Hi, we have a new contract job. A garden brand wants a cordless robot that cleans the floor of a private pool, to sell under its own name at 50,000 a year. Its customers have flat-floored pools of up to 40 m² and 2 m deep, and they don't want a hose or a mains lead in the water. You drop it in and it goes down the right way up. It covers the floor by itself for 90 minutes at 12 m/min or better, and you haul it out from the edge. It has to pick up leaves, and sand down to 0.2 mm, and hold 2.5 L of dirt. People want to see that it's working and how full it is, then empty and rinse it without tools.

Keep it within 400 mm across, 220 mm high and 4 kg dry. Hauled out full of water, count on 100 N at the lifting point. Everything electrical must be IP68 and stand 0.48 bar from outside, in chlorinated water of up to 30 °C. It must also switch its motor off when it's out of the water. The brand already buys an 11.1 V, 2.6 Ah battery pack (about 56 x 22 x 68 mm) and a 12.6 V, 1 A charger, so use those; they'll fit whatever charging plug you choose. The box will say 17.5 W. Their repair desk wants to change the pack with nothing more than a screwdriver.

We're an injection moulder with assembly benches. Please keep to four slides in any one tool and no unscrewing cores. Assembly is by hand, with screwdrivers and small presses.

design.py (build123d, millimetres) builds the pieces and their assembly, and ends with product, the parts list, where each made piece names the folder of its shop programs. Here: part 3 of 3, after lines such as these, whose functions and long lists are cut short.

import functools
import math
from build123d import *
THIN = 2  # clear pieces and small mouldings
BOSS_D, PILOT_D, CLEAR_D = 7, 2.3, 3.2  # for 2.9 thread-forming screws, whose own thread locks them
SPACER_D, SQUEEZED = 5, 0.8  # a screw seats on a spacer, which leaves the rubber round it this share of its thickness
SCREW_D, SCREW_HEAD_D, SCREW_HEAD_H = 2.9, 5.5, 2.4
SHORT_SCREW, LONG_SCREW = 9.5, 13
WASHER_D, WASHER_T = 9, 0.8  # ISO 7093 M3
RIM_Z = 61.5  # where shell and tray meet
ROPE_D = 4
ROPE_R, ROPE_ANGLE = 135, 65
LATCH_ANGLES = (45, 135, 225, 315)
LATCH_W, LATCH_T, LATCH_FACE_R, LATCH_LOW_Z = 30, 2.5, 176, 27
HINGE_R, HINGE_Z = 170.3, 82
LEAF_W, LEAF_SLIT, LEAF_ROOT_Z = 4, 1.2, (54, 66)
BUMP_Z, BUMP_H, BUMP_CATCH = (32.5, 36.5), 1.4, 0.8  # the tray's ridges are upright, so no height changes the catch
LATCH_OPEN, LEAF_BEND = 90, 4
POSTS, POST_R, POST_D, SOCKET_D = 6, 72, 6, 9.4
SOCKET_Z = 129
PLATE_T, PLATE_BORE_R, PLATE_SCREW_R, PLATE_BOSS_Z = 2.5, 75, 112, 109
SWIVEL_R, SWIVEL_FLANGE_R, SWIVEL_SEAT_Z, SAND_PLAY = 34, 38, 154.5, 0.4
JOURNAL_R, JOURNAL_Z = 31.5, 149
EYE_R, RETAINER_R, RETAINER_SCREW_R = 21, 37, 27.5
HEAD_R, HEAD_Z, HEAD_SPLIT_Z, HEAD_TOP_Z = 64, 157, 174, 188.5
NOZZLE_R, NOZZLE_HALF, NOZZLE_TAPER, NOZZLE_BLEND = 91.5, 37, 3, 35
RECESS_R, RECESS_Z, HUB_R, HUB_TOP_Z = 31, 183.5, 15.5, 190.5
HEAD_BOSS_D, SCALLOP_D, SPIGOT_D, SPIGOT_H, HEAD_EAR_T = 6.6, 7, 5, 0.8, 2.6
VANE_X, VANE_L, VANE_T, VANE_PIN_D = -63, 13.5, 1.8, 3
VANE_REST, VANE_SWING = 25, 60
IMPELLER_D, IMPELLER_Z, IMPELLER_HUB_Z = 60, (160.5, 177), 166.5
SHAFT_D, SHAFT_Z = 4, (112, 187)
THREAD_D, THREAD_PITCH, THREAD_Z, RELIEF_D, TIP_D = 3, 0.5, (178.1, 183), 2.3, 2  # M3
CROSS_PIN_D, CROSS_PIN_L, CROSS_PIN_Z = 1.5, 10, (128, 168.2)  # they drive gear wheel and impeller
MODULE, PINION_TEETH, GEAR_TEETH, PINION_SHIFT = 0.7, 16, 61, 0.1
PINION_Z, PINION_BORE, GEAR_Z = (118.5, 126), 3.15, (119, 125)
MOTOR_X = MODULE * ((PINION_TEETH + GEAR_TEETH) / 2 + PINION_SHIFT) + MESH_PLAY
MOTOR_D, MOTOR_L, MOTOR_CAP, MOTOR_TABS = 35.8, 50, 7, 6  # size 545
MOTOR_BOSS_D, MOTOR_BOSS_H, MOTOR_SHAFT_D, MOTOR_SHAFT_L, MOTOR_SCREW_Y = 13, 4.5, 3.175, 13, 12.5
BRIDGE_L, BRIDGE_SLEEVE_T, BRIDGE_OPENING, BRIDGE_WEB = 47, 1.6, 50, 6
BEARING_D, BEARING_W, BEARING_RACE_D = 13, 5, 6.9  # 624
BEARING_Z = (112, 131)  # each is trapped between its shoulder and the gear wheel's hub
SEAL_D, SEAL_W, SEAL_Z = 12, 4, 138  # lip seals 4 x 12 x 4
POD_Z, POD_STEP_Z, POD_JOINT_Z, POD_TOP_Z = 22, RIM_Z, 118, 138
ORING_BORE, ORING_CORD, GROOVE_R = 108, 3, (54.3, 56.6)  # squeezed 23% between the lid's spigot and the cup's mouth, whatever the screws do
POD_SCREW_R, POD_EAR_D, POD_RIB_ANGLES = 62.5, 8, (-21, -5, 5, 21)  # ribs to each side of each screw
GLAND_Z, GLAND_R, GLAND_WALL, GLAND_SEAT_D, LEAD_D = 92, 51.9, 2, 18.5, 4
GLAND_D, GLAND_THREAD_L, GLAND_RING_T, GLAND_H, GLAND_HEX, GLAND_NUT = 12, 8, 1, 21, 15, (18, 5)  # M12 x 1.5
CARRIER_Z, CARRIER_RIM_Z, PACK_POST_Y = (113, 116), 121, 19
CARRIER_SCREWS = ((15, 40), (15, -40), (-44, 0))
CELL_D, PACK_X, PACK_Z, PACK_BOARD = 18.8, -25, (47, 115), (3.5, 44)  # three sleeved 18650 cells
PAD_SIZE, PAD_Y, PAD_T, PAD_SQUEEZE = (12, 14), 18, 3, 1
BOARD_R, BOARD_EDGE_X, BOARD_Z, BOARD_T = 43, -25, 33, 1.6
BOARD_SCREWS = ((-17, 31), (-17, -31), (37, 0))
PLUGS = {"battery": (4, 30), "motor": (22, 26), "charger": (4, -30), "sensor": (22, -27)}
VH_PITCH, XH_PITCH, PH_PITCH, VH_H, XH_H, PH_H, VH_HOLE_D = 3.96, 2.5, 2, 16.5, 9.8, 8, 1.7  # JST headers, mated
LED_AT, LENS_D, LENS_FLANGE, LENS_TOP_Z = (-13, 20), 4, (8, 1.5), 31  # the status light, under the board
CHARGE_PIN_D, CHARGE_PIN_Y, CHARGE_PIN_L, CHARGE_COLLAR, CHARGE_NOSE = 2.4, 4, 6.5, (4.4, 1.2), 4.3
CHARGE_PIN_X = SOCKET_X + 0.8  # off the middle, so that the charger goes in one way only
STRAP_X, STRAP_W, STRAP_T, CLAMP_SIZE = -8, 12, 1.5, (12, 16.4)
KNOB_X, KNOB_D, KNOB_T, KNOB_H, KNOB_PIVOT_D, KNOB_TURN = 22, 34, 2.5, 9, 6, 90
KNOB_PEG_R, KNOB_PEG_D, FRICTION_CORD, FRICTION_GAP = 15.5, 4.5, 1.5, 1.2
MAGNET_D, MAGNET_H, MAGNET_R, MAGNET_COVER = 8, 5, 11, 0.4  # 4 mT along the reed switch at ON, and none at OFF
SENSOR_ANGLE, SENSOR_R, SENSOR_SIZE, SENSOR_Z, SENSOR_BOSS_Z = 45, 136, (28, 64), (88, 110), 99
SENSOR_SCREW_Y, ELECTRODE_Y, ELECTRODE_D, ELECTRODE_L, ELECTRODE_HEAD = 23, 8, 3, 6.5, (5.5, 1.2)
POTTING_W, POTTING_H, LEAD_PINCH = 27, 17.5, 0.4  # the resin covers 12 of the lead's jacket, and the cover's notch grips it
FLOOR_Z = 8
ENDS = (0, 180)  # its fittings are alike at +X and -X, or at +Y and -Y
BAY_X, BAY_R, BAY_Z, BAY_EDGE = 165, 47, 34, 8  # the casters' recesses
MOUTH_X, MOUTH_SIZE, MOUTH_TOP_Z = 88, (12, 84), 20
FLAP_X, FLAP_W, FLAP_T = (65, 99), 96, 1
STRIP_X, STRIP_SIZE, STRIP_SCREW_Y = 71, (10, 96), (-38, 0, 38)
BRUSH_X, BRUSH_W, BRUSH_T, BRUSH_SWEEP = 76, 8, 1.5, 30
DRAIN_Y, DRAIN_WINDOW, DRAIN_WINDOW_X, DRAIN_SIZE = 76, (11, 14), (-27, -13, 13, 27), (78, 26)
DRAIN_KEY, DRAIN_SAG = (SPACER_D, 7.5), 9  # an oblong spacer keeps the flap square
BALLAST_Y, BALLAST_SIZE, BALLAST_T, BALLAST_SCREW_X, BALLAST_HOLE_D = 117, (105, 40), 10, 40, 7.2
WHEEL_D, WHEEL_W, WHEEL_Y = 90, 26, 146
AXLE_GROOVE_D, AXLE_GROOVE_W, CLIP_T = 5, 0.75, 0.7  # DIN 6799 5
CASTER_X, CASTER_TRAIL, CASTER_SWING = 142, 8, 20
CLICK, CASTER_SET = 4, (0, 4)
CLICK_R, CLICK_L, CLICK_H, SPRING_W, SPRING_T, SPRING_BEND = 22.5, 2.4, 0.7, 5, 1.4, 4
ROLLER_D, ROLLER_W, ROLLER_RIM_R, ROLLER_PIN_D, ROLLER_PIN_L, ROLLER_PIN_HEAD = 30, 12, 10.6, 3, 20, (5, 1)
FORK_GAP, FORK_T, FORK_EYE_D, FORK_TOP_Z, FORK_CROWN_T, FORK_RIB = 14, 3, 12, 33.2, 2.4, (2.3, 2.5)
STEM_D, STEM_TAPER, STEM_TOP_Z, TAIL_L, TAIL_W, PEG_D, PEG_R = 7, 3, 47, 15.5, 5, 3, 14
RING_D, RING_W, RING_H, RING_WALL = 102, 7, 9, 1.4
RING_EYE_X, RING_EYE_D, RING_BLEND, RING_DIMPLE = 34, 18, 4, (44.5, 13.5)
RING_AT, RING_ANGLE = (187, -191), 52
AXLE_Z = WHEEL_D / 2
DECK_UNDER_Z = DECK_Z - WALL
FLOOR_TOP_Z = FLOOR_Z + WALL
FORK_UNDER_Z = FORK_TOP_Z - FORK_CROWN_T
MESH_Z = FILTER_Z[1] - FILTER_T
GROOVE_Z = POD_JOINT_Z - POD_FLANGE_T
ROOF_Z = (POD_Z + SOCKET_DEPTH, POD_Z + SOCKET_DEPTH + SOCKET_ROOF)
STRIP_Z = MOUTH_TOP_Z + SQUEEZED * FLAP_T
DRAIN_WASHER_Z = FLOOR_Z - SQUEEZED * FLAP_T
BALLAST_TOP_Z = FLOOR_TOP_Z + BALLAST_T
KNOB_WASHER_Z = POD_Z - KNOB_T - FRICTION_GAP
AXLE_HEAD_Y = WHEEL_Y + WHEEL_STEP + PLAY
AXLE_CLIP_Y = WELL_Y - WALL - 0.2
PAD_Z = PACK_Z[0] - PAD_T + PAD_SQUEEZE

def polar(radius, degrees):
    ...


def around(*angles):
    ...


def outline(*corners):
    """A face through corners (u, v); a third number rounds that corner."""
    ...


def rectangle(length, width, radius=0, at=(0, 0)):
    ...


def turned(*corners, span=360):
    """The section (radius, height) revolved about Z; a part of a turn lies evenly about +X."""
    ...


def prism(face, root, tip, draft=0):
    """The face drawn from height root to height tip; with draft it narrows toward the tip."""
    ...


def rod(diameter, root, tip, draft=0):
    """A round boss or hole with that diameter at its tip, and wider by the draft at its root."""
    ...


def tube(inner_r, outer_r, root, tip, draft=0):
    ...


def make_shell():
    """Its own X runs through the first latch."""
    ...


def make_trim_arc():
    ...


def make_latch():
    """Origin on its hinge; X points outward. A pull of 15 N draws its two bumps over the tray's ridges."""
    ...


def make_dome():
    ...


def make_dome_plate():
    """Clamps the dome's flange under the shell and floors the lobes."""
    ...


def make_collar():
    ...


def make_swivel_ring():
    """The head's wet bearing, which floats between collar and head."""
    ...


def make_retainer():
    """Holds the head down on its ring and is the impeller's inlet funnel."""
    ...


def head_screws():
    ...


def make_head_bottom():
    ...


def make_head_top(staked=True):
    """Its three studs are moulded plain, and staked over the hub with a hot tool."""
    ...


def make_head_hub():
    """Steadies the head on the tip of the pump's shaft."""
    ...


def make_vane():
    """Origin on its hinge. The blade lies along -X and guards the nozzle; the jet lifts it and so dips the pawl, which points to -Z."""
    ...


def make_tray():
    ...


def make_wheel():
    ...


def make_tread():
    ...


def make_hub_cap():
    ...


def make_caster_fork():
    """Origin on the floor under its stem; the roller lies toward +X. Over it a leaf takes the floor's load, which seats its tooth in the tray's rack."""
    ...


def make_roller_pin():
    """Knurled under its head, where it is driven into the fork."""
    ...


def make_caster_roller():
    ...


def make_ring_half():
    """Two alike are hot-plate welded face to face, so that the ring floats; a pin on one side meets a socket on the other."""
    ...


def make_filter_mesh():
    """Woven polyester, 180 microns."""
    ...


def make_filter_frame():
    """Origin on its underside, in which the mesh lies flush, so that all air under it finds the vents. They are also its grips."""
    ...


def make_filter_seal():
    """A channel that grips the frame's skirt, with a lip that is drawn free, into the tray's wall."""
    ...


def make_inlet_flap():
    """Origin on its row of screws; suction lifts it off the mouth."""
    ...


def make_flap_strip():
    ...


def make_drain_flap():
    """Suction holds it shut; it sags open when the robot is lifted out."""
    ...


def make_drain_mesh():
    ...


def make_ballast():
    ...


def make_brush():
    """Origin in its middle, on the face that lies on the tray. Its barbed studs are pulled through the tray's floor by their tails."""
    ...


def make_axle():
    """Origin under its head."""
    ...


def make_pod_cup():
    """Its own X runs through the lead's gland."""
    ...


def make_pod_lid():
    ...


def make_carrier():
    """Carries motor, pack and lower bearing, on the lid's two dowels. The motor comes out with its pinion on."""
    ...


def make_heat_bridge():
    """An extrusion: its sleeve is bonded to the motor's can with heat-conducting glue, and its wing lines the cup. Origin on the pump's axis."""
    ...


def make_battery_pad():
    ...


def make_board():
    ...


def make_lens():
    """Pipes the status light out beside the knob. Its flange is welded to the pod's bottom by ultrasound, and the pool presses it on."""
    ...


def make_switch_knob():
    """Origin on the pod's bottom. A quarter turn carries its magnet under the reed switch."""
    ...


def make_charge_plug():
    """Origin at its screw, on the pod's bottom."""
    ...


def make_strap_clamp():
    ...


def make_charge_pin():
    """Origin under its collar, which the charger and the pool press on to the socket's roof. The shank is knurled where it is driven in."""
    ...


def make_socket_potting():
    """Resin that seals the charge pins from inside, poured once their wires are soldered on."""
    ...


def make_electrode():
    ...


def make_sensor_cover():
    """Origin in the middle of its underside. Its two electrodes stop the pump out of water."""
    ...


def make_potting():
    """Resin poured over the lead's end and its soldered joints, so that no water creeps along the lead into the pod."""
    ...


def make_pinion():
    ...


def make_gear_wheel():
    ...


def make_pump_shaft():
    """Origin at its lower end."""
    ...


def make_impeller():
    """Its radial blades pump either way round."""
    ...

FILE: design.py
# ---------------------------------------------------------------- Bought parts

def pan_head_screw(diameter, length, head_d, point_d, point_l):
    with BuildPart() as screw:
        add(turned((0, -length), (point_d / 2, -length), (diameter / 2, point_l - length), (diameter / 2, 0), (head_d / 2, 0), (head_d / 2, 1.3),
                   (head_d / 3, SCREW_HEAD_H), (0, SCREW_HEAD_H)))
        with around(0, 90):
            add(prism(rectangle(2.8, 0.7), 1.2, SCREW_HEAD_H), mode=Mode.SUBTRACT)
    return screw.part


def make_short_screw():
    return pan_head_screw(SCREW_D, SHORT_SCREW, SCREW_HEAD_D, 0.6, 2.3)


def make_long_screw():
    return pan_head_screw(SCREW_D, LONG_SCREW, SCREW_HEAD_D, 0.6, 2.3)


def make_motor_screw():
    return pan_head_screw(3, 6, 5.6, 2.3, 0.36)


def make_washer():
    return tube(CLEAR_D / 2, WASHER_D / 2, 0, WASHER_T)


def make_lock_nut():
    with BuildPart() as nut:
        with BuildSketch():
            RegularPolygon(2.75, 6, major_radius=False)
        extrude(amount=2.4)
        add(rod(4.6, 2.4, 4, 10))
        Cylinder(THREAD_D / 2, 10, mode=Mode.SUBTRACT)
    return nut.part


def make_axle_clip():
    with BuildPart() as clip:
        add(tube(AXLE_GROOVE_D / 2, 5.5, 0, CLIP_T))
        add(prism(outline((0, -2.05), (2, -2.05), (6, -3), (6, 3), (2, 2.05), (0, 2.05)), 0, CLIP_T), mode=Mode.SUBTRACT)
    return clip.part


def o_ring(bore, cord):
    with BuildPart() as ring:
        Torus((bore + cord) / 2, cord / 2)
    return ring.part


def make_lip_seal():
    """As fitted: its rubber case is sold 0.2 larger. Its open side, with the spring, faces the water at +Z."""
    shaft, outer = SHAFT_D / 2, SEAL_D / 2
    return turned((shaft + 0.9, 0), (outer - 0.3, 0), (outer, 0.4), (outer, SEAL_W), (outer - 1, SEAL_W), (outer - 1.1, 1.1), (shaft + 1.3, 1.1),
                  (shaft + 1.6, 2.7), (shaft + 1.3, 3.8), (shaft + 0.9, 3.8), (shaft, 2.9), (shaft + 0.8, 1.1))


def make_seal_ring():
    """Pushed into the tower over the seals, where its six teeth bite."""
    with BuildPart() as ring:
        add(tube(3.6, SEAL_D / 2 - 0.7, 0, 0.25))
        with PolarLocations(0, 6):
            add(turned((SEAL_D / 2 - 1, 0), (SEAL_D / 2 + 0.02, 0), (SEAL_D / 2 + 0.02, 0.25), (SEAL_D / 2 - 1, 0.25), span=36))
    return ring.part


def hexagon(flats, low, high):
    with BuildPart() as nut:
        with BuildSketch(Plane.XY.offset(low)):
            RegularPolygon(flats / 2, 6, major_radius=False, rotation=30)
        extrude(amount=high - low)
    return nut.part


def make_gland():
    """With its dome nut tightened on the lead. Origin on the wall's outer face."""
    end, radius = GLAND_RING_T - GLAND_THREAD_L, GLAND_D / 2
    with BuildPart() as gland:
        add(turned((0, end), (radius - 0.7, end), (radius, end + 0.7), (radius, 6), (GLAND_HEX / 2 - 0.3, 6), (GLAND_HEX / 2 - 0.3, GLAND_H, 4), (0, GLAND_H)))
        add(hexagon(GLAND_HEX, GLAND_RING_T, 5))
        add(hexagon(GLAND_HEX, 6, 13.5))
        add(rod(LEAD_D, end, GLAND_H), mode=Mode.SUBTRACT)
        add(rod(7.8, end, 5), mode=Mode.SUBTRACT)
    return gland.part


def make_gland_nut():
    with BuildPart() as nut:
        add(hexagon(GLAND_NUT[0], -GLAND_NUT[1], 0))
        Cylinder(GLAND_D / 2, GLAND_H, mode=Mode.SUBTRACT)
    return nut.part


def make_motor():
    """Origin on its front; screws and terminals lie along Y."""
    with BuildPart() as motor:
        add(turned((0, 0), (MOTOR_D / 2, 0, 0.9), (MOTOR_D / 2, MOTOR_CAP - MOTOR_L), (MOTOR_D / 2 - 0.5, MOTOR_CAP - MOTOR_L), (MOTOR_D / 2 - 0.5, -MOTOR_L),
                   (MOTOR_BOSS_D / 2, -MOTOR_L), (MOTOR_BOSS_D / 2, -MOTOR_L - 3), (0, -MOTOR_L - 3)))
        add(rod(MOTOR_BOSS_D, 0, MOTOR_BOSS_H))
        add(rod(MOTOR_SHAFT_D + 0.04, -MOTOR_L + 2, MOTOR_BOSS_H), mode=Mode.SUBTRACT)
        with Locations((0, MOTOR_SCREW_Y), (0, -MOTOR_SCREW_Y)):
            add(rod(3, 0, -4), mode=Mode.SUBTRACT)
            add(prism(rectangle(3.6, 0.5), -MOTOR_L, -MOTOR_L - MOTOR_TABS))
    return motor.part


def make_motor_shaft():
    return turned((0, 2.1 - MOTOR_L), (MOTOR_SHAFT_D / 2, 2.1 - MOTOR_L), (MOTOR_SHAFT_D / 2, MOTOR_SHAFT_L - 0.2),
                  (MOTOR_SHAFT_D / 2 - 0.2, MOTOR_SHAFT_L), (0, MOTOR_SHAFT_L))


def make_battery():
    """Three cells in one sleeve, with their protection board on its side."""
    height = PACK_Z[1] - PACK_Z[0]
    with BuildPart() as pack:
        with BuildSketch():
            with GridLocations(0, CELL_D - 0.1, 1, 3):
                Circle(CELL_D / 2)
            Rectangle(CELL_D - 5, 2 * CELL_D)
            add(rectangle(PACK_BOARD[0] + 3, PACK_BOARD[1], 1, at=((CELL_D + PACK_BOARD[0] - 3) / 2, 0)))
        extrude(amount=height)
    return pack.part


def connector(ways, pitch, height):
    """A JST header with its keyed plug in it."""
    with BuildPart() as pair:
        add(prism(rectangle(ways * pitch + 2.2, 2.2 * pitch), 0, 0.7 * height))
        add(prism(rectangle(ways * pitch + 0.6, 1.6 * pitch), 0, height))
        add(prism(rectangle(pitch, 1.2, at=(0, 1.1 * pitch)), 0.3 * height, 0.9 * height))
    return pair.part


# ---------------------------------------------------------------- Assembly

UP, DOWN = [0, 0, 1], [0, 0, -1]


def spot(place, *point):
    return [round(v, 3) for v in (place * Pos(*point)).position]


def way(place, *direction):
    return [round(v, 5) for v in (place * Pos(*direction)).position - place.position]


def names(piece, *numbers):
    return [f"{piece}-{n}" for n in numbers]


def cable(diameter, finish, *legs):
    """Each leg is a body and the points that the cable passes on it."""
    points = [(body, Vector(point)) for body, *passed in legs for point in passed]
    ahead = lambda k: (points[min(k + 1, len(points) - 1)][1] - points[k][1]).normalized() if k + 1 < len(points) else Vector()
    behind = lambda k: ahead(k - 1) if k else Vector()
    return {"d": diameter, "finish": finish,
            "through": [[body, [round(v, 2) for v in point], [round(v, 3) for v in (ahead(k) + behind(k)).normalized()]]
                        for k, (body, point) in enumerate(points)]}


if __name__ == "__main__":
    flip = Rot(180, 0, 0)
    ends = [Rot(0, 0, angle) for angle in ENDS]
    wheels = [end * Pos(0, WHEEL_Y, AXLE_Z) * Rot(-90, 0, 0) for end in ends]
    forks = [end * Pos(CASTER_X, 0) * Rot(0, 0, angle) for end, angle in zip(ends, CASTER_SET)]
    rollers = [fork * Pos(CASTER_TRAIL, 0, ROLLER_D / 2) * Rot(90, 0, 0) for fork in forks]
    latches = [Rot(0, 0, angle) * Pos(HINGE_R, 0, HINGE_Z) for angle in LATCH_ANGLES]
    flaps = [end * Pos(STRIP_X, 0, MOUTH_TOP_Z) for end in ends]
    strips = [end * Pos(STRIP_X, 0, STRIP_Z) for end in ends]
    drains = [end * Pos(0, DRAIN_Y, FLOOR_Z - FLAP_T) for end in ends]
    sensor = Rot(0, 0, SENSOR_ANGLE) * Pos(SENSOR_R, 0, SENSOR_Z[0])
    gland = Rot(0, 0, SENSOR_ANGLE) * Pos(GLAND_R, 0, GLAND_Z) * Rot(0, 90, 0)
    knob = Pos(KNOB_X, 0, POD_Z)
    ring = Pos(*RING_AT, RING_H / 2) * Rot(0, 0, RING_ANGLE)
    board_top = BOARD_Z + BOARD_T
    circle = lambda radius, count, first, z: [Pos(*polar(radius, first + 360 * k / count), z) for k in range(count)]
    clamped = {"ballast": [end * Pos(side * BALLAST_SCREW_X, BALLAST_Y, BALLAST_TOP_Z) for end in ends for side in (1, -1)],
               "drain": [end * Pos(0, DRAIN_Y, DRAIN_WASHER_Z) * flip for end in ends],
               "caster": [fork * Pos(0, 0, STEM_TOP_Z) for fork in forks],
               "knob": [Pos(KNOB_X, 0, KNOB_WASHER_Z) * flip]}
    washers = {**clamped, "impeller": [Pos(0, 0, IMPELLER_Z[1])]}
    short_screws = {**{job: [place * Pos(0, 0, WASHER_T) for place in places] for job, places in clamped.items()},
                    "flap": [strip * Pos(0, y, THIN) for strip in strips for y in STRIP_SCREW_Y],
                    "strap": [Pos(STRAP_X, 0, POD_Z - SQUEEZED * STRAP_T - THIN) * flip],
                    "board": [Pos(x, y, board_top) for x, y in BOARD_SCREWS],
                    "carrier": [Pos(x, y, CARRIER_Z[0]) * flip for x, y in CARRIER_SCREWS],
                    "plate": [place * flip for place in circle(PLATE_SCREW_R, POSTS, 180 / POSTS, PLATE_BOSS_Z - PLATE_T)],
                    "sensor": [sensor * Pos(0, side * SENSOR_SCREW_Y, SENSOR_BOSS_Z - THIN - SENSOR_Z[0]) * flip for side in (1, -1)],
                    "retainer": [place * flip for place in circle(RETAINER_SCREW_R, 3, 0, JOURNAL_Z - THIN)]}
    long_screws = {"pod": [place * flip for place in circle(POD_SCREW_R, POSTS, 180 / POSTS, GROOVE_Z)],
                   "post": [place * flip for place in circle(POST_R, POSTS, 0, SOCKET_Z - PLATE_T)],
                   "head": [Pos(x, y, HEAD_SPLIT_Z + HEAD_EAR_T) for x, y in head_screws()]}

    def numbered(piece, places):
        count = iter(range(1, 99))
        return {job: [f"{piece}-{next(count)}" for _ in some] for job, some in places.items()}

    washer, screw = numbered("Washer", washers), numbered("Short screw", short_screws) | numbered("Long screw", long_screws)

    def copies(piece, places):
        return [place * piece for place in places]

    assembly = Compound(children=[
        Location() * make_tray(),  # Tray-1
        Pos(0, 0, MESH_Z) * make_filter_frame(),  # Filter frame-1
        Pos(0, 0, MESH_Z) * make_filter_mesh(),  # Filter mesh-1
        Location() * make_filter_seal(),  # Filter seal-1
        *copies(make_inlet_flap(), flaps),  # Inlet flap
        *copies(make_flap_strip(), strips),  # Flap strip
        *copies(make_drain_flap(), drains),  # Drain flap
        *copies(make_drain_mesh(), [end * Pos(0, DRAIN_Y, FLOOR_TOP_Z) for end in ends]),  # Drain mesh
        *copies(make_brush(), [end * Pos(BRUSH_X, 0, FLOOR_Z) for end in ends]),  # Brush
        *copies(make_ballast(), [end * Pos(0, BALLAST_Y, FLOOR_TOP_Z) for end in ends]),  # Ballast
        *copies(make_wheel(), wheels),  # Wheel
        *copies(make_tread(), wheels),  # Tread
        *copies(make_hub_cap(), wheels),  # Hub cap
        *copies(make_axle(), [wheel * Pos(0, 0, AXLE_HEAD_Y - WHEEL_Y) for wheel in wheels]),  # Axle
        *copies(make_axle_clip(), [wheel * Pos(0, 0, AXLE_CLIP_Y - CLIP_T - WHEEL_Y) * Rot(0, 0, 90) for wheel in wheels]),  # Axle clip
        *copies(make_caster_fork(), forks),  # Caster fork
        *copies(make_caster_roller(), rollers),  # Caster roller
        *copies(make_roller_pin(), [roller * Pos(0, 0, FORK_GAP / 2 + FORK_T) for roller in rollers]),  # Roller pin
        Rot(0, 0, LATCH_ANGLES[0]) * make_shell(),  # Shell-1
        *copies(make_trim_arc(), [Rot(0, 0, angle - 45) for angle in LATCH_ANGLES]),  # Trim arc
        *copies(make_latch(), latches),  # Latch
        Location() * make_dome(),  # Dome-1
        Location() * make_dome_plate(),  # Dome plate-1
        sensor * make_sensor_cover(),  # Sensor cover-1
        *copies(make_electrode(), [sensor * Pos(0, side * ELECTRODE_Y) * flip for side in (1, -1)]),  # Electrode
        sensor * make_potting(),  # Potting-1
        Location() * make_collar(),  # Collar-1
        Location() * make_swivel_ring(),  # Swivel ring-1
        Location() * make_retainer(),  # Retainer-1
        Location() * make_head_bottom(),  # Head bottom-1
        Location() * make_head_top(),  # Head top-1
        Location() * make_head_hub(),  # Head hub-1
        Pos(VANE_X, 0, HEAD_SPLIT_Z) * Rot(0, VANE_REST - 90, 0) * make_vane(),  # Vane-1
        Rot(0, 0, SENSOR_ANGLE) * make_pod_cup(),  # Pod cup-1
        Location() * make_pod_lid(),  # Pod lid-1
        Pos(0, 0, (GROOVE_Z + POD_JOINT_Z) / 2) * o_ring(ORING_BORE, ORING_CORD),  # Pod seal-1
        Location() * make_carrier(),  # Carrier-1
        Pos(MOTOR_X, 0, CARRIER_Z[0]) * make_motor(),  # Motor-1
        Pos(MOTOR_X, 0, CARRIER_Z[0]) * make_motor_shaft(),  # Motor shaft-1
        Pos(0, 0, CARRIER_Z[0] - BRIDGE_L) * make_heat_bridge(),  # Heat bridge-1
        *copies(make_motor_screw(), [Pos(MOTOR_X, side * MOTOR_SCREW_Y, CARRIER_Z[1]) for side in (1, -1)]),  # Motor screw
        Pos(MOTOR_X, 0, PINION_Z[0]) * Rot(0, 0, 180 / PINION_TEETH) * make_pinion(),  # Pinion-1
        Location() * make_gear_wheel(),  # Gear wheel-1
        Pos(0, 0, SHAFT_Z[0]) * make_pump_shaft(),  # Pump shaft-1
        *copies(rod(CROSS_PIN_D, 0, CROSS_PIN_L), [Pos(-CROSS_PIN_L / 2, 0, z) * Rot(0, 90, 0) for z in CROSS_PIN_Z]),  # Cross pin
        *copies(tube(BEARING_RACE_D / 2 + 0.05, BEARING_D / 2, 0, BEARING_W), [Pos(0, 0, z) for z in BEARING_Z]),  # Bearing outer ring
        *copies(tube(SHAFT_D / 2, BEARING_RACE_D / 2, 0, BEARING_W), [Pos(0, 0, z) for z in BEARING_Z]),  # Bearing inner ring
        *copies(make_lip_seal(), [Pos(0, 0, SEAL_Z + k * SEAL_W) for k in (0, 1)]),  # Lip seal
        Pos(0, 0, SEAL_Z + 2 * SEAL_W) * make_seal_ring(),  # Seal ring-1
        Location() * make_impeller(),  # Impeller-1
        Pos(0, 0, IMPELLER_Z[1] + WASHER_T) * make_lock_nut(),  # Lock nut-1
        *copies(make_battery_pad(), [Pos(PACK_X, side * PAD_Y, PAD_Z) for side in (1, -1)]),  # Battery pad
        Pos(PACK_X, 0, PACK_Z[0]) * make_battery(),  # Battery-1
        Pos(0, 0, BOARD_Z) * make_board(),  # Board-1
        Pos(*PLUGS["battery"], board_top) * connector(3, VH_PITCH, VH_H),  # Battery connector-1
        Pos(*PLUGS["motor"], board_top) * connector(2, VH_PITCH, VH_H),  # Motor connector-1
        Pos(*PLUGS["charger"], board_top) * connector(2, XH_PITCH, XH_H),  # Charge connector-1
        Pos(*PLUGS["sensor"], board_top) * connector(2, PH_PITCH, PH_H),  # Sensor connector-1
        gland * make_gland(),  # Gland-1
        gland * tube(GLAND_D / 2 + 0.1, GLAND_HEX / 2, 0, GLAND_RING_T),  # Gland seal-1
        gland * Pos(0, 0, -GLAND_WALL) * make_gland_nut(),  # Gland nut-1
        *copies(make_charge_pin(), [Pos(CHARGE_PIN_X, side * CHARGE_PIN_Y, ROOF_Z[0]) * flip for side in (1, -1)]),  # Charge pin
        Location() * make_socket_potting(),  # Socket potting-1
        Pos(*LED_AT, POD_Z) * make_lens(),  # Lens-1
        Pos(STRAP_X, 0, POD_Z) * make_charge_plug(),  # Charge plug-1
        Pos(STRAP_X, 0, POD_Z - SQUEEZED * STRAP_T) * make_strap_clamp(),  # Strap clamp-1
        knob * make_switch_knob(),  # Switch knob-1
        knob * Pos(0, MAGNET_R, -MAGNET_COVER - MAGNET_H) * rod(MAGNET_D, 0, MAGNET_H),  # Magnet-1
        knob * Pos(0, 0, -KNOB_T - FRICTION_GAP / 2) * o_ring(KNOB_PIVOT_D, FRICTION_CORD),  # Friction ring-1
        *copies(make_washer(), [place for places in washers.values() for place in places]),  # Washer
        *copies(make_short_screw(), [place for places in short_screws.values() for place in places]),  # Short screw
        *copies(make_long_screw(), [place for places in long_screws.values() for place in places]),  # Long screw
        *copies(make_ring_half(), [ring, ring * flip]),  # Ring half
    ])

    GREY, RED, DARK, BLACK = "#6e7072 plastic", "#d81e26 plastic", "#3c3e40 plastic", "black plastic"
    STAINLESS = {"material": "stainless steel 316", "finish": "stainless steel"}
    MOTOR = {"bought": "brushed DC motor 545, 11.1 V 18 W, 5200 rpm, 7 A at stall", "material": "steel"}
    GLAND = {"bought": "nylon gland M12 for a 4 mm lead, with sealing ring and locknut, IP68", "material": "PA6", "finish": "black plastic"}
    RESIN = {"bought": "epoxy potting resin", "material": "resin", "finish": "black plastic"}
    made = {"Tray": ("PC", "#535557 translucent plastic"), "Filter frame": ("PP", GREY), "Filter mesh": ("fabric", "light grey fabric"),
            "Filter seal": ("silicone", "dark grey rubber"), "Heat bridge": ("aluminium 6063-T6", "aluminium"), "Lens": ("ABS", "clear"),
            "Inlet flap": ("silicone", "dark grey rubber"), "Flap strip": ("ABS", DARK), "Drain flap": ("silicone", "dark grey rubber"),
            "Drain mesh": ("fabric", "light grey fabric"), "Brush": ("TPE", "dark grey rubber"), "Ballast": ("mild steel S235", "black paint"),
            "Wheel": ("ASA", GREY), "Tread": ("TPE", RED), "Hub cap": ("ASA", GREY), "Axle": ("stainless steel 316", "stainless steel"),
            "Caster fork": ("acetal (POM)", GREY), "Caster roller": ("PP", GREY), "Roller pin": ("stainless steel 316", "stainless steel"),
            "Shell": ("ASA", GREY), "Trim arc": ("ASA", RED), "Latch": ("acetal (POM)", GREY),
            "Dome": ("PC", "clear"), "Dome plate": ("ABS", GREY), "Sensor cover": ("ABS", GREY),
            "Electrode": ("stainless steel 316", "stainless steel"), "Collar": ("PC", "clear"), "Swivel ring": ("acetal (POM) with PTFE", "white plastic"),
            "Retainer": ("acetal (POM)", "white plastic"), "Head bottom": ("PC", "clear"), "Head top": ("PC", "clear"),
            "Head hub": ("acetal (POM)", "light grey plastic"), "Vane": ("PC", "clear"), "Pod cup": ("ABS", RED), "Pod lid": ("ABS", RED),
            "Carrier": ("PA6-GF30", BLACK), "Pinion": ("brass C360", "brass"), "Gear wheel": ("acetal (POM)", "white plastic"),
            "Pump shaft": ("stainless steel 316", "stainless steel"), "Impeller": ("PP-GF30", GREY), "Battery pad": ("foam", "black foam"),
            "Board": ("FR4", "green"), "Charge pin": ("brass C260", "gold"), "Charge plug": ("silicone", "white rubber"), "Strap clamp": ("ABS", RED),
            "Switch knob": ("ABS", "white plastic"), "Ring half": ("PP", RED)}
    pieces = {name: {"folder": name.lower().replace(" ", "_"), "material": material, "finish": finish} for name, (material, finish) in made.items()}
    pieces["Pump shaft"]["threads"] = [{"male": True, "d": THREAD_D, "pitch": THREAD_PITCH, "from": [0, 0, THREAD_Z[1] - SHAFT_Z[0]],
                                        "to": [0, 0, THREAD_Z[0] - SHAFT_Z[0]]}]
    pieces["Head top"]["set"] = True
    pieces |= {
        "Motor": {**MOTOR, "finish": "zinc steel", "grams": 165,
                  "threads": [{"male": False, "d": 3, "pitch": 0.5, "from": [0, y, 0], "to": [0, y, -4]} for y in (MOTOR_SCREW_Y, -MOTOR_SCREW_Y)]},
        "Motor shaft": {**MOTOR, "finish": "steel", "grams": 4},
        "Battery": {"bought": "Li-ion battery pack 3S 18650, 11.1 V 2.6 Ah, with protection board and NTC thermistor", "finish": "blue plastic", "grams": 150},
        "Battery connector": {"bought": "JST VH connector, 3-way, 10 A, header and plug", "material": "PA6", "finish": "white plastic", "grams": 2},
        "Motor connector": {"bought": "JST VH connector, 2-way, 10 A, header and plug", "material": "PA6", "finish": "white plastic", "grams": 1.4},
        "Charge connector": {"bought": "JST XH connector, 2-way, 3 A, header and plug", "material": "PA6", "finish": "white plastic", "grams": 0.5},
        "Sensor connector": {"bought": "JST PH connector, 2-way, 2 A, header and plug", "material": "PA6", "finish": "white plastic", "grams": 0.3},
        "Bearing outer ring": {"bought": "BEARING 624"}, "Bearing inner ring": {"bought": "BEARING 624"},
        "Lip seal": {"bought": "rotary shaft seal 4 x 12 x 4, NBR, stainless spring", "material": "rubber NBR", "finish": "black rubber", "grams": 0.7},
        "Seal ring": {"bought": "push-in retaining ring for a 12 mm bore, toothed, stainless", **STAINLESS, "grams": 0.1},
        "Gland": {**GLAND, "grams": 3.6, "threads": [{"male": True, "d": GLAND_D, "pitch": 1.5, "from": [0, 0, GLAND_RING_T],
                                                      "to": [0, 0, GLAND_RING_T - GLAND_THREAD_L]}]},
        "Gland nut": {**GLAND, "grams": 1, "threads": [{"male": False, "d": GLAND_D, "pitch": 1.5, "from": [0, 0, 0], "to": [0, 0, -GLAND_NUT[1]]}]},
        "Gland seal": {**GLAND, "material": "rubber EPDM", "finish": "black rubber", "grams": 0.1},
        "Potting": {**RESIN, "grams": 11}, "Socket potting": {**RESIN, "grams": 0.9},
        "Pod seal": {"bought": f"ORING {ORING_BORE}x{ORING_CORD}", "material": "rubber NBR"},
        "Friction ring": {"bought": f"ORING {KNOB_PIVOT_D}x{FRICTION_CORD}", "material": "rubber EPDM"},
        "Magnet": {"bought": f"MAGNET {MAGNET_D}x{MAGNET_H}"},
        "Short screw": {"bought": f"TAPPING {SCREW_D}x{SHORT_SCREW}", **STAINLESS}, "Long screw": {"bought": f"TAPPING {SCREW_D}x{LONG_SCREW}", **STAINLESS},
        "Motor screw": {"bought": "ISO7045 M3x6 with locking patch", **STAINLESS}, "Lock nut": {"bought": "ISO10511 M3", **STAINLESS},
        "Washer": {"bought": "large washer ISO 7093 M3, A4", **STAINLESS, "grams": 0.35}, "Axle clip": {"bought": "DIN6799 5", **STAINLESS},
        "Cross pin": {"bought": f"spring pin ISO 8752, {CROSS_PIN_D} x {CROSS_PIN_L}", **STAINLESS, "grams": 0.1}}

    PAIR, FOUR = (1, 2), (1, 2, 3, 4)
    SIDES, WAYS = ("left", "right"), ("front", "rear")
    connectors = [f"{job} connector-1" for job in ("Battery", "Motor", "Charge", "Sensor")]
    put = lambda some, direction=None, travel=20: {"put": [some] if isinstance(some, str) else some,
                                                   **({"from": direction, "travel": travel} if direction else {})}
    group = lambda name, *steps: {"group": name, "steps": list(steps)}
    LEAVES, leaf_root, leaf_y = {"a": 1, "b": -1}, LEAF_ROOT_Z[0] - HINGE_Z - 1, (LATCH_W - LATCH_T) / 2

    # The rope is of polypropylene, which floats; about 2.5 m of it are free above the shell
    hank = Pos(232, -128, 0) * Rot(0, 0, -40)
    knot = ((ROPE_R + 9, -1, 104), (ROPE_R + 2, 2, 110), (ROPE_R - 4.5, 0, 112), (ROPE_R, -2, 111), (ROPE_R + 4, -1, 106), (ROPE_R, 0, 104))
    over_shell = ((ROPE_R, 0, 111), (ROPE_R, 0, 119), (ROPE_R + 10, -1, 127), (165, -3, 119), (182, -5, 96))
    rope_top = [(*polar(radius, ROPE_ANGLE + turn), z) for radius, turn, z in knot + over_shell]
    rope_floor = [(*polar(radius, angle), z) for radius, angle, z in ((190, 56, 45), (198, 49, 9), (202, 42, 3), (206, 22, 3), (210, 0, 3), (220, -14, 3))]
    for turn, (left, right, spread, rise) in enumerate(((46, 142, 14, 3), (40, 136, 17, 7), (47, 130, 13, 11), (38, 124, 16, 15), (42, 118, 13, 19))):
        side, waist = (-1) ** turn * 3, 3 + 3.5 * turn
        rope_floor += [spot(hank, *point) for point in ((-left + 14, spread + side, rise), (0, 4 + side, waist),
                                                        (right - 14, spread + side, rise), (right, side, rise),
                                                        (right - 14, side - spread, rise + 1), (0, side - 4, waist + 1), (-left + 14, side - spread, rise + 2),
                                                        (-left, side, rise + 3))]
    rope_floor += [spot(hank, *point) for point in ((-24, 17, 20), (-9, 15, 14), (-5, 1, 24), (-2, -13, 13), (2, -8, 4), (3, 12, 5), (5, 12, 18),
                                                    (7, -2, 24), (10, -17, 15))]
    rope_floor += [spot(ring, x, 0, z) for x, z in ((RING_D / 2 - 2, 8), (RING_EYE_X + 6, 6), (RING_EYE_X + 3, -2))]

    motor_tabs_z = CARRIER_Z[0] - MOTOR_L - MOTOR_TABS
    plug_top = lambda job, height, along=0: (PLUGS[job][0] + along, PLUGS[job][1], board_top + height)
    above = lambda point, rise: (point[0], point[1], point[2] + rise)
    pack_x, pin_z = PACK_X + PACK_BOARD[0] / 2, ROOF_Z[0] + CHARGE_PIN_L
    lead = lambda radius, z: (*polar(radius, SENSOR_ANGLE), z)
    # Pack and motor leads are 200 long, so that they are plugged in and out with the lid lying beside the cup. They are tied into one flat loop,
    # which goes down into the cup between pack and motor.
    wires = [cable(1.6, colour, ("top", (pack_x, 3 * k, PACK_Z[0]), (pack_x, 3 * k, 44.5), (pack_x + 5.3, 3 * k - 1, 38.7), (-10.5, 3 * k - 7, 39.5),
                                 (-5, 3 * k - 16, 47), (-5.5, 3 * k - 25, 62), (-5.5, 3 * k - 30, 88), (-5.5, 2 * k - 20, 103 - 2 * k), (-5.5, 10, 104 - 2.5 * k),
                                 (-4 + k, 33 - 2 * k, 101 - 2 * k), (2 * k, 40 - k, 86), above(plug_top("battery", VH_H, k * VH_PITCH), 14),
                                 above(plug_top("battery", VH_H, k * VH_PITCH), 4), plug_top("battery", VH_H, k * VH_PITCH)))
             for k, colour in ((-1, "red plastic"), (0, "white plastic"), (1, "black plastic"))]
    motor_loop = lambda side: ((-0.5, 1.5 * side - 22, 62), (0, 1.5 * side - 29, 88), (1, side - 19, 102 - 1.2 * side), (2, 8, 104 - 1.5 * side),
                               (7 + side, 31 - side, 102 - side), (14 + 1.5 * side, 37, 87))
    wires += [cable(1.6, colour, ("top", (MOTOR_X, side * MOTOR_SCREW_Y, motor_tabs_z), (MOTOR_X, side * MOTOR_SCREW_Y, motor_tabs_z - 3), *start, *motor_loop(side),
                                  above(plug_top("motor", VH_H, side * VH_PITCH / 2), 14), above(plug_top("motor", VH_H, side * VH_PITCH / 2), 4),
                                  plug_top("motor", VH_H, side * VH_PITCH / 2)))
              for side, colour, start in ((1, "black plastic", ((22.5, 9.5, 46), (11, -1, 46), (2, -12, 52))),
                                          (-1, "red plastic", ((21, -12.5, 46.5), (11, -14, 47), (3, -19, 53))))]
    charge_arch = lambda side: [Vector(plug_top("charger", XH_H)) + (x - 6, 0, z + 2.5)
                                for x, z in (polar(6 + side * XH_PITCH / 2, angle) for angle in (150, 90, 45, 0))]
    wires += [cable(1.2, colour, ("top", (CHARGE_PIN_X, side * CHARGE_PIN_Y, pin_z), (CHARGE_PIN_X, side * CHARGE_PIN_Y, pin_z + 2),
                                  (CHARGE_PIN_X + 1 + side, side * CHARGE_PIN_Y - 4.2, pin_z + 5.8), (-27 + side, side * 1.5 - 16, 40.5),
                                  (-14 - side, side * 1.5 - 29, 40.5), *charge_arch(side), plug_top("charger", XH_H, side * XH_PITCH / 2)))
              for side, colour in ((1, "black plastic"), (-1, "red plastic"))]

    lead_end, notch_z = spot(sensor, 5, 0, ELECTRODE_L), SENSOR_Z[0] + POTTING_H + 0.4 + LEAD_D / 2
    wires += [cable(LEAD_D, "black rubber", ("top", plug_top("sensor", PH_H), above(plug_top("sensor", PH_H), 6),
                                             (19, -25.5, 58), (12, -20, 67), (5, -9, 75), (4, 5, 83), (10, 15, 89),
                                             *[lead(radius, GLAND_Z) for radius in (34, 44, GLAND_R, GLAND_R + GLAND_H, GLAND_R + GLAND_H + 5)],
                                             lead(86, 94), lead(98, 101), lead(SENSOR_R - 24, notch_z), lead(SENSOR_R - 13, notch_z + 0.4),
                                             lead(SENSOR_R - 4, notch_z - 3.5), lead_end))]
    wires += [cable(1.2, "black plastic", ("top", lead_end, spot(sensor, 6, side * 4.5, ELECTRODE_L), spot(sensor, 0, side * ELECTRODE_Y, ELECTRODE_L)))
              for side in (1, -1)]

    product = {
        "name": "Cordless pool cleaning robot",
        "yearly": 50000,
        "pieces": pieces,
        "bodies": {
            "tray": ["Tray-1"],
            "top": ["Shell-1", *names("Trim arc", *FOUR), "Dome-1", "Dome plate-1", "Sensor cover-1", *names("Electrode", *PAIR), "Potting-1",
                    "Collar-1", "Swivel ring-1", "Pod cup-1", "Pod lid-1", "Pod seal-1", "Carrier-1", "Motor-1", *names("Motor screw", *PAIR),
                    *names("Bearing outer ring", *PAIR), *names("Lip seal", *PAIR), "Seal ring-1", *names("Battery pad", *PAIR), "Battery-1", "Board-1",
                    *connectors, "Heat bridge-1", "Socket potting-1", "Lens-1",
                    "Gland-1", "Gland seal-1", "Gland nut-1", *names("Charge pin", *PAIR), "Charge plug-1", "Strap clamp-1", "Friction ring-1",
                    *washer["knob"], *[name for job in ("knob", "strap", "board", "carrier", "plate", "sensor", "pod", "post") for name in screw[job]]],
            "impeller": ["Pump shaft-1", "Gear wheel-1", *names("Cross pin", *PAIR), *names("Bearing inner ring", *PAIR), "Impeller-1",
                         *washer["impeller"], "Lock nut-1"],
            "motor rotor": ["Motor shaft-1", "Pinion-1"],
            "head": ["Head bottom-1", "Head top-1", "Head hub-1", "Retainer-1", *screw["retainer"], *screw["head"]],
            "vane": ["Vane-1"],
            "knob": ["Switch knob-1", "Magnet-1"],
            **{f"latch {n}": [f"Latch-{n}"] for n in FOUR},
            **{f"{side} wheel": [f"Wheel-{n}", f"Tread-{n}", f"Hub cap-{n}"] for n, side in zip(PAIR, SIDES)},
            **{f"{end} caster": [f"Caster fork-{n}", f"Roller pin-{n}", washer["caster"][n - 1], screw["caster"][n - 1]] for n, end in zip(PAIR, WAYS)},
            **{f"{end} roller": [f"Caster roller-{n}"] for n, end in zip(PAIR, WAYS)}},
        "joins": [
            ["Filter frame-1", "Filter mesh-1", "overmould"], ["Filter seal-1", "Filter frame-1", "press"],
            ["Ring half-1", "Ring half-2", "weld"], ["Lens-1", "Pod cup-1", "weld"], *[[f"Brush-{n}", "Tray-1", "snap"] for n in PAIR],
            ["Filter frame-1", "Tray-1", "rests"],  # the shell's shroud and ribs hold it down while the latches are shut
            *[[f"Drain mesh-{n}", "Tray-1", "glue"] for n in PAIR],
            *[[f"Tread-{n}", f"Wheel-{n}", "overmould"] for n in PAIR], *[[f"Hub cap-{n}", f"Wheel-{n}", "snap"] for n in PAIR],
            *[[f"Roller pin-{n}", f"Caster fork-{n}", "press"] for n in PAIR],
            *[[f"Trim arc-{n}", "Shell-1", "snap"] for n in FOUR], *[[f"Latch-{n}", "Shell-1", "snap"] for n in FOUR],
            *[[f"Electrode-{n}", "Sensor cover-1", "glue"] for n in PAIR], *[[f"Charge pin-{n}", "Pod cup-1", "press"] for n in PAIR],
            *[[f"Lip seal-{n}", "Pod lid-1", "press"] for n in PAIR], *[[name, "Board-1", "solder"] for name in connectors],
            ["Bearing outer ring-1", "Carrier-1", "press"], ["Bearing outer ring-2", "Pod lid-1", "press"], ["Seal ring-1", "Pod lid-1", "press"],
            ["Head top-1", "Head hub-1", "stake"], ["Magnet-1", "Switch knob-1", "glue"], ["Potting-1", "Sensor cover-1", "glue"],
            ["Pod seal-1", "Pod lid-1", "press"],  # stretched on the spigot
            ["Socket potting-1", "Pod cup-1", "glue"], ["Heat bridge-1", "Motor-1", "glue"],
            *[[f"Battery pad-{n}", "Carrier-1", "glue"] for n in PAIR], ["Pinion-1", "Motor shaft-1", "press"],
            ["Bearing inner ring-1", "Pump shaft-1", "press"],  # a push fit: its balls hold it in the outer ring
            *[[f"Cross pin-{n}", "Pump shaft-1", "press"] for n in PAIR]],  # the spring pins are drawn as they sit, 0.2 under their free size
        "joints": [
            {"name": "top", "type": "slide", "on": "tray", "moves": "top", "at": [0, 0, RIM_Z], "axis": UP, "range": [0, 80],
             "comes_out": True, "holds_by": "hand", "after": {f"latch {n}": LATCH_OPEN for n in FOUR}},
            {"name": "impeller", "type": "hinge", "on": "top", "moves": "impeller", "at": [0, 0, BEARING_Z[1]], "axis": UP},
            {"name": "motor rotor", "type": "hinge", "on": "top", "moves": "motor rotor", "at": [MOTOR_X, 0, CARRIER_Z[0]], "axis": UP},
            {"name": "head", "type": "hinge", "on": "top", "moves": "head", "at": [0, 0, SWIVEL_SEAT_Z], "axis": UP, "holds_by": "load"},
            {"name": "vane", "type": "hinge", "on": "head", "moves": "vane", "at": [VANE_X, 0, HEAD_SPLIT_Z], "axis": [0, 1, 0],
             "range": [0, VANE_SWING], "holds_by": "load"},
            {"name": "switch", "type": "hinge", "on": "top", "moves": "knob", "at": [KNOB_X, 0, POD_Z], "axis": UP, "range": [0, KNOB_TURN],
             "holds_by": ["Friction ring-1", "Switch knob-1"]},
            *[{"name": f"latch {n}", "type": "hinge", "on": "top", "moves": f"latch {n}", "at": spot(latch, 0, 0, 0), "axis": way(latch, 0, -1, 0),
               "range": [0, LATCH_OPEN], "after": {f"leaf {n}{k}": LEAF_BEND for k in LEAVES}, "holds_by": [f"Latch-{n}", "Tray-1"]}
              for n, latch in zip(FOUR, latches)],
            *[{"name": f"{side} wheel", "type": "hinge", "on": "tray", "moves": f"{side} wheel", "at": spot(wheel, 0, 0, WHEEL_W / 2), "axis": [0, 1, 0]}
              for side, wheel in zip(SIDES, wheels)],
            *[{"name": f"{end} caster", "type": "hinge", "on": "tray", "moves": f"{end} caster", "at": spot(fork, 0, 0, BAY_Z), "axis": UP,
               "range": [-CASTER_SWING - angle, CASTER_SWING - angle], "after": {f"{end} click": SPRING_BEND}, "holds_by": [f"Caster fork-{n}", "Tray-1"]}
              for n, end, fork, angle in zip(PAIR, WAYS, forks, CASTER_SET)],
            *[{"name": f"{end} roller", "type": "hinge", "on": f"{end} caster", "moves": f"{end} roller", "at": spot(roller, 0, 0, 0),
               "axis": way(Rot(0, 0, angle), 0, 1, 0)} for end, roller, angle in zip(WAYS, rollers, CASTER_SET)]],
        "stops": [
            *[{"joint": "vane", "at": at, "between": ["Vane-1", "Head bottom-1"]} for at in (0, VANE_SWING)],
            *[{"joint": "switch", "at": at, "between": ["Switch knob-1", "Pod cup-1"]} for at in (0, KNOB_TURN)],
            *[{"joint": f"latch {n}", "at": LATCH_OPEN, "between": [f"Latch-{n}", "Shell-1"]} for n in FOUR],
            *[{"joint": f"{end} caster", "at": side * CASTER_SWING - angle, "between": [f"Caster fork-{n}", "Tray-1"]}
              for n, end, angle in zip(PAIR, WAYS, CASTER_SET) for side in (1, -1)]],
        "limbs": [
            *[{"name": f"leaf {n}{k}", "of": f"Latch-{n}",
               "box": [[-LEAF_W, side * leaf_y - LEAF_W, BUMP_Z[0] - HINGE_Z - 1], [(LEAF_W + LEAF_SLIT) / 2, side * leaf_y + LEAF_W, leaf_root]],
               "at": spot(latch, 0, side * leaf_y, leaf_root), "axis": way(latch, -side, 0, 0), "range": [0, LEAF_BEND]}
              for n, latch in zip(FOUR, latches) for k, side in LEAVES.items()],
            *[{"name": f"{end} click", "of": f"Caster fork-{n}", "box": [[STEM_D + 1, -SPRING_W, FORK_UNDER_Z], [CLICK_R + CLICK_L, SPRING_W, BAY_Z + 1]],
               "at": spot(fork, STEM_D + 1, 0, FORK_TOP_Z - SPRING_T / 2), "axis": way(fork, 0, 1, 0), "range": [0, SPRING_BEND]}
              for n, end, fork in zip(PAIR, WAYS, forks)],
            *[{"name": f"{end} inlet", "of": f"Inlet flap-{n}", "box": [[STRIP_SIZE[0] / 2 + 2, -FLAP_W, -1], [FLAP_X[1] - STRIP_X + 1, FLAP_W, FLAP_T + 1]],
               "at": spot(flap, STRIP_SIZE[0] / 2 + 2, 0, FLAP_T / 2), "axis": way(flap, 0, -1, 0), "range": [0, 45]}
              for n, end, flap in zip(PAIR, WAYS, flaps)],
            *[{"name": f"{side} drain {k}", "of": f"Drain flap-{n}",
               "box": [[min(wing * 6, wing * DRAIN_SIZE[0]), -DRAIN_SIZE[1], -1], [max(wing * 6, wing * DRAIN_SIZE[0]), DRAIN_SIZE[1], FLAP_T + 1]],
               "at": spot(drain, wing * 6, 0, FLAP_T / 2), "axis": way(drain, 0, wing, 0), "range": [0, DRAIN_SAG]}
              for n, side, drain in zip(PAIR, SIDES, drains) for k, wing in zip(PAIR, (1, -1))]],
        "couples": [{"follows": "motor rotor", "drive": "impeller", "ratio": -GEAR_TEETH / PINION_TEETH, "between": ["Pinion-1", "Gear wheel-1"]}],
        "drives": [{"joint": "impeller", "by": ["Motor-1", "Motor shaft-1"], "rated": 0.1, "peak": 0.44, "speed": 6300}],
        # No wheel is driven: the jet pushes the robot along
        "rolls": {"along": [1, 0, 0], "wheels": [*[[f"{side} wheel", f"Tread-{n}"] for n, side in zip(PAIR, SIDES)],
                                                 *[[f"{end} roller", f"Caster roller-{n}"] for n, end in zip(PAIR, WAYS)]]},
        "beside": names("Ring half", *PAIR),
        # Supply: the pack gives 11.1 V at 1.6 A through J1 and a 2.5 A slow fuse, on 0.5 mm2 wires; its thermistor has the white wire.
        # Motor: from that rail through J2, driven either way by a bridge of four MOSFETs. The controller reads a shunt and cuts a stall after 0.1 s;
        # should it fail, the stall's 6.4 A open the fuse in seconds. The reed switch gates a fifth MOSFET under the bridge, so OFF breaks the motor's circuit.
        # Logic: 5 V at 10 mA from a regulator, fed by the reed switch or by the charger. Its light blinks the state: on, flat, stalled, charging, full.
        # Charger: 12.6 V at 1 A from the two pins through J3 and two MOSFETs back to back. The controller closes them only while the thermistor
        # reads 0 to 45 C, and opens them once a second to see that the charger is still there; without it the pins are dead.
        # Water sensor: two electrodes on the black two-core lead to J4. There is no brake, encoder or stop button.
        "cables": [*wires, cable(ROPE_D, "white fabric", ("top", *rope_top), ("tray", *rope_floor))],
        # The treads and the filter's frame are moulded on to wheel and mesh, and not slid on
        "order": [
            put("Tray-1"),
            put(names("Drain mesh", *PAIR), UP, 90), put(names("Drain flap", *PAIR), DOWN), put(washer["drain"], DOWN), put(screw["drain"], DOWN),
            put(names("Brush", *PAIR), DOWN),
            put(names("Inlet flap", *PAIR), UP, 80), put(names("Flap strip", *PAIR), UP, 80), put(screw["flap"], UP, 90),
            put(names("Ballast", *PAIR), UP, 90), put(washer["ballast"], UP, 80), put(screw["ballast"], UP, 90),
            *[step for n, wheel in zip(PAIR, wheels) for step in (
                group(f"wheel {n}", put(f"Wheel-{n}"), put(f"Tread-{n}", UP, 100)), put(f"@wheel {n}", way(wheel, 0, 0, 1), 40),
                put(f"Axle-{n}", way(wheel, 0, 0, 1), 45), put(f"Axle clip-{n}", UP, 60), put(f"Hub cap-{n}", way(wheel, 0, 0, 1)))],
            *[step for n, roller in zip(PAIR, rollers) for step in (
                group(f"caster {n}", put(f"Caster fork-{n}"), put(f"Caster roller-{n}", DOWN, 30), put(f"Roller pin-{n}", way(roller, 0, 0, 1), 25)),
                put(f"@caster {n}", DOWN, 50))],
            put(washer["caster"], UP, 50), put(screw["caster"], UP, 60),
            group("filter", put("Filter mesh-1"), put("Filter frame-1", UP), put("Filter seal-1", DOWN)), put("@filter", UP, 50),
            group("top",
                  put("Shell-1"), put(names("Trim arc", *FOUR), UP, 25), put("Dome-1", DOWN, 100),
                  group("swivel", put("Collar-1"), put("Swivel ring-1", UP), put("Head bottom-1", UP), put("Retainer-1", DOWN, 35),
                        put(screw["retainer"], DOWN, 30)),
                  put("@swivel", UP, 30),
                  # The sensor is potted and tested first. Its lead's bare crimps go through the gland while the cup is open, and only then into their plug.
                  group("sensor", put("Sensor cover-1"), put(names("Electrode", *PAIR), DOWN), {"put": ["Potting-1"], "in_place": "poured"}),
                  group("pod",
                        put("Pod lid-1"), put("Lip seal-1", UP), put("Lip seal-2", UP), put("Seal ring-1", UP), put("Pod seal-1", DOWN),
                        put(["Bearing outer ring-2", "Bearing inner ring-2"], DOWN, 30),
                        group("rotor", put("Pump shaft-1"), put("Gear wheel-1", DOWN, 25), put("Cross pin-1", [1, 0, 0], 30)), put("@rotor", DOWN, 80),
                        put("Cross pin-2", [1, 0, 0], 30),
                        group("drive", put("Carrier-1"), put(["Bearing outer ring-1", "Bearing inner ring-1"], UP),
                              group("motor", put(["Motor-1", "Motor shaft-1"]), put("Pinion-1", UP)), put("@motor", DOWN, 90),
                              put(names("Motor screw", *PAIR), UP), put("Heat bridge-1", DOWN, 75),
                              put(names("Battery pad", *PAIR), UP, 85), put("Battery-1", UP, 85)),
                        put("@drive", DOWN, 25), put(screw["carrier"], DOWN, 85),
                        group("cup", put("Pod cup-1"), put("Lens-1", DOWN), put(names("Charge pin", *PAIR), DOWN),
                              {"put": ["Socket potting-1"], "in_place": "poured"},
                              put("Gland seal-1", way(gland, 0, 0, 1)), put("Gland-1", way(gland, 0, 0, 1)), put("Gland nut-1", way(gland, 0, 0, -1)),
                              group("knob", put("Switch knob-1"), put("Magnet-1", UP)), put("@knob", DOWN),
                              put("Friction ring-1", DOWN), put(washer["knob"], DOWN), put(screw["knob"], DOWN),
                              put("Charge plug-1", DOWN), put("Strap clamp-1", DOWN), put(screw["strap"], DOWN),
                              group("board", put("Board-1"), put(connectors, UP)), put("@board", UP, 95), put(screw["board"], UP, 100)),
                        put("@cup", DOWN, 85), put(screw["pod"], DOWN, 110)),
                  put("@pod", DOWN, 130), put(screw["post"], DOWN, 120), put("Dome plate-1", DOWN, 110), put(screw["plate"], DOWN, 60),
                  put("@sensor", DOWN, 55), put(screw["sensor"], DOWN, 50),
                  put("Impeller-1", UP, 35), put(washer["impeller"], UP), put("Lock nut-1", UP), put("Vane-1", UP, 30),
                  group("head top", put("Head top-1"), put("Head hub-1", DOWN)), put("@head top", UP), put(screw["head"], UP, 35)),
            put("@top", UP, 90),
            *[put(f"Latch-{n}", way(latch, 1, 0, 0), 25) | {"turn": {"at": spot(latch, 0, 0, 0), "axis": way(latch, 0, -1, 0), "angle": LATCH_OPEN}}
              for n, latch in zip(FOUR, latches)],
            group("ring", put("Ring half-2"), put("Ring half-1", UP)), put("@ring", UP)],
        "show": [
            {"move": {"switch": KNOB_TURN}, "seconds": 0.3},
            {"move": {"impeller": -360, "vane": VANE_SWING, "front inlet": 35, "rear inlet": 35}, "seconds": 0.4},
            {"move": {"impeller": -1980, "roll": 380}, "seconds": 1.5, "steady": True},
            {"move": {"vane": 0, "front inlet": 0, "rear inlet": 0}, "seconds": 0.4},
            {"move": {"impeller": -1620, "vane": VANE_SWING, "front inlet": 35, "rear inlet": 35}, "seconds": 0.4},
            {"move": {"impeller": -540, "head": 180}, "seconds": 1},
            {"move": {"impeller": 1440, "roll": 0}, "seconds": 1.8, "steady": True}],
        "spec": {
            "size": [None, None, HUB_TOP_Z], "grams": 3200,
            "volts": 11.1, "watts": 17.5, "run_hours": 1.5,
            "ip": 68,  # of the pod and the sensor; the rest is flooded
            "loads": [{"joint": "impeller", "newton_metres": 0.44},
                      {"on": "Shell-1", "newtons": 100, "way": UP, "at": [*polar(ROPE_R, ROPE_ANGLE), DECK_UNDER_Z]},
                      {"in": "Pod cup-1", "bar": 0.48}],  # the pool presses from outside
            "flows": [{"of": "water", "bar": 0.03, "in": [MOUTH_X, 0, FLOOR_Z + 2], "out": [-NOZZLE_R + 4, 0, HEAD_SPLIT_Z - 7],
                       "open": {"front inlet": 45, "rear inlet": 45, "vane": VANE_SWING}, "bore": 6}]}}
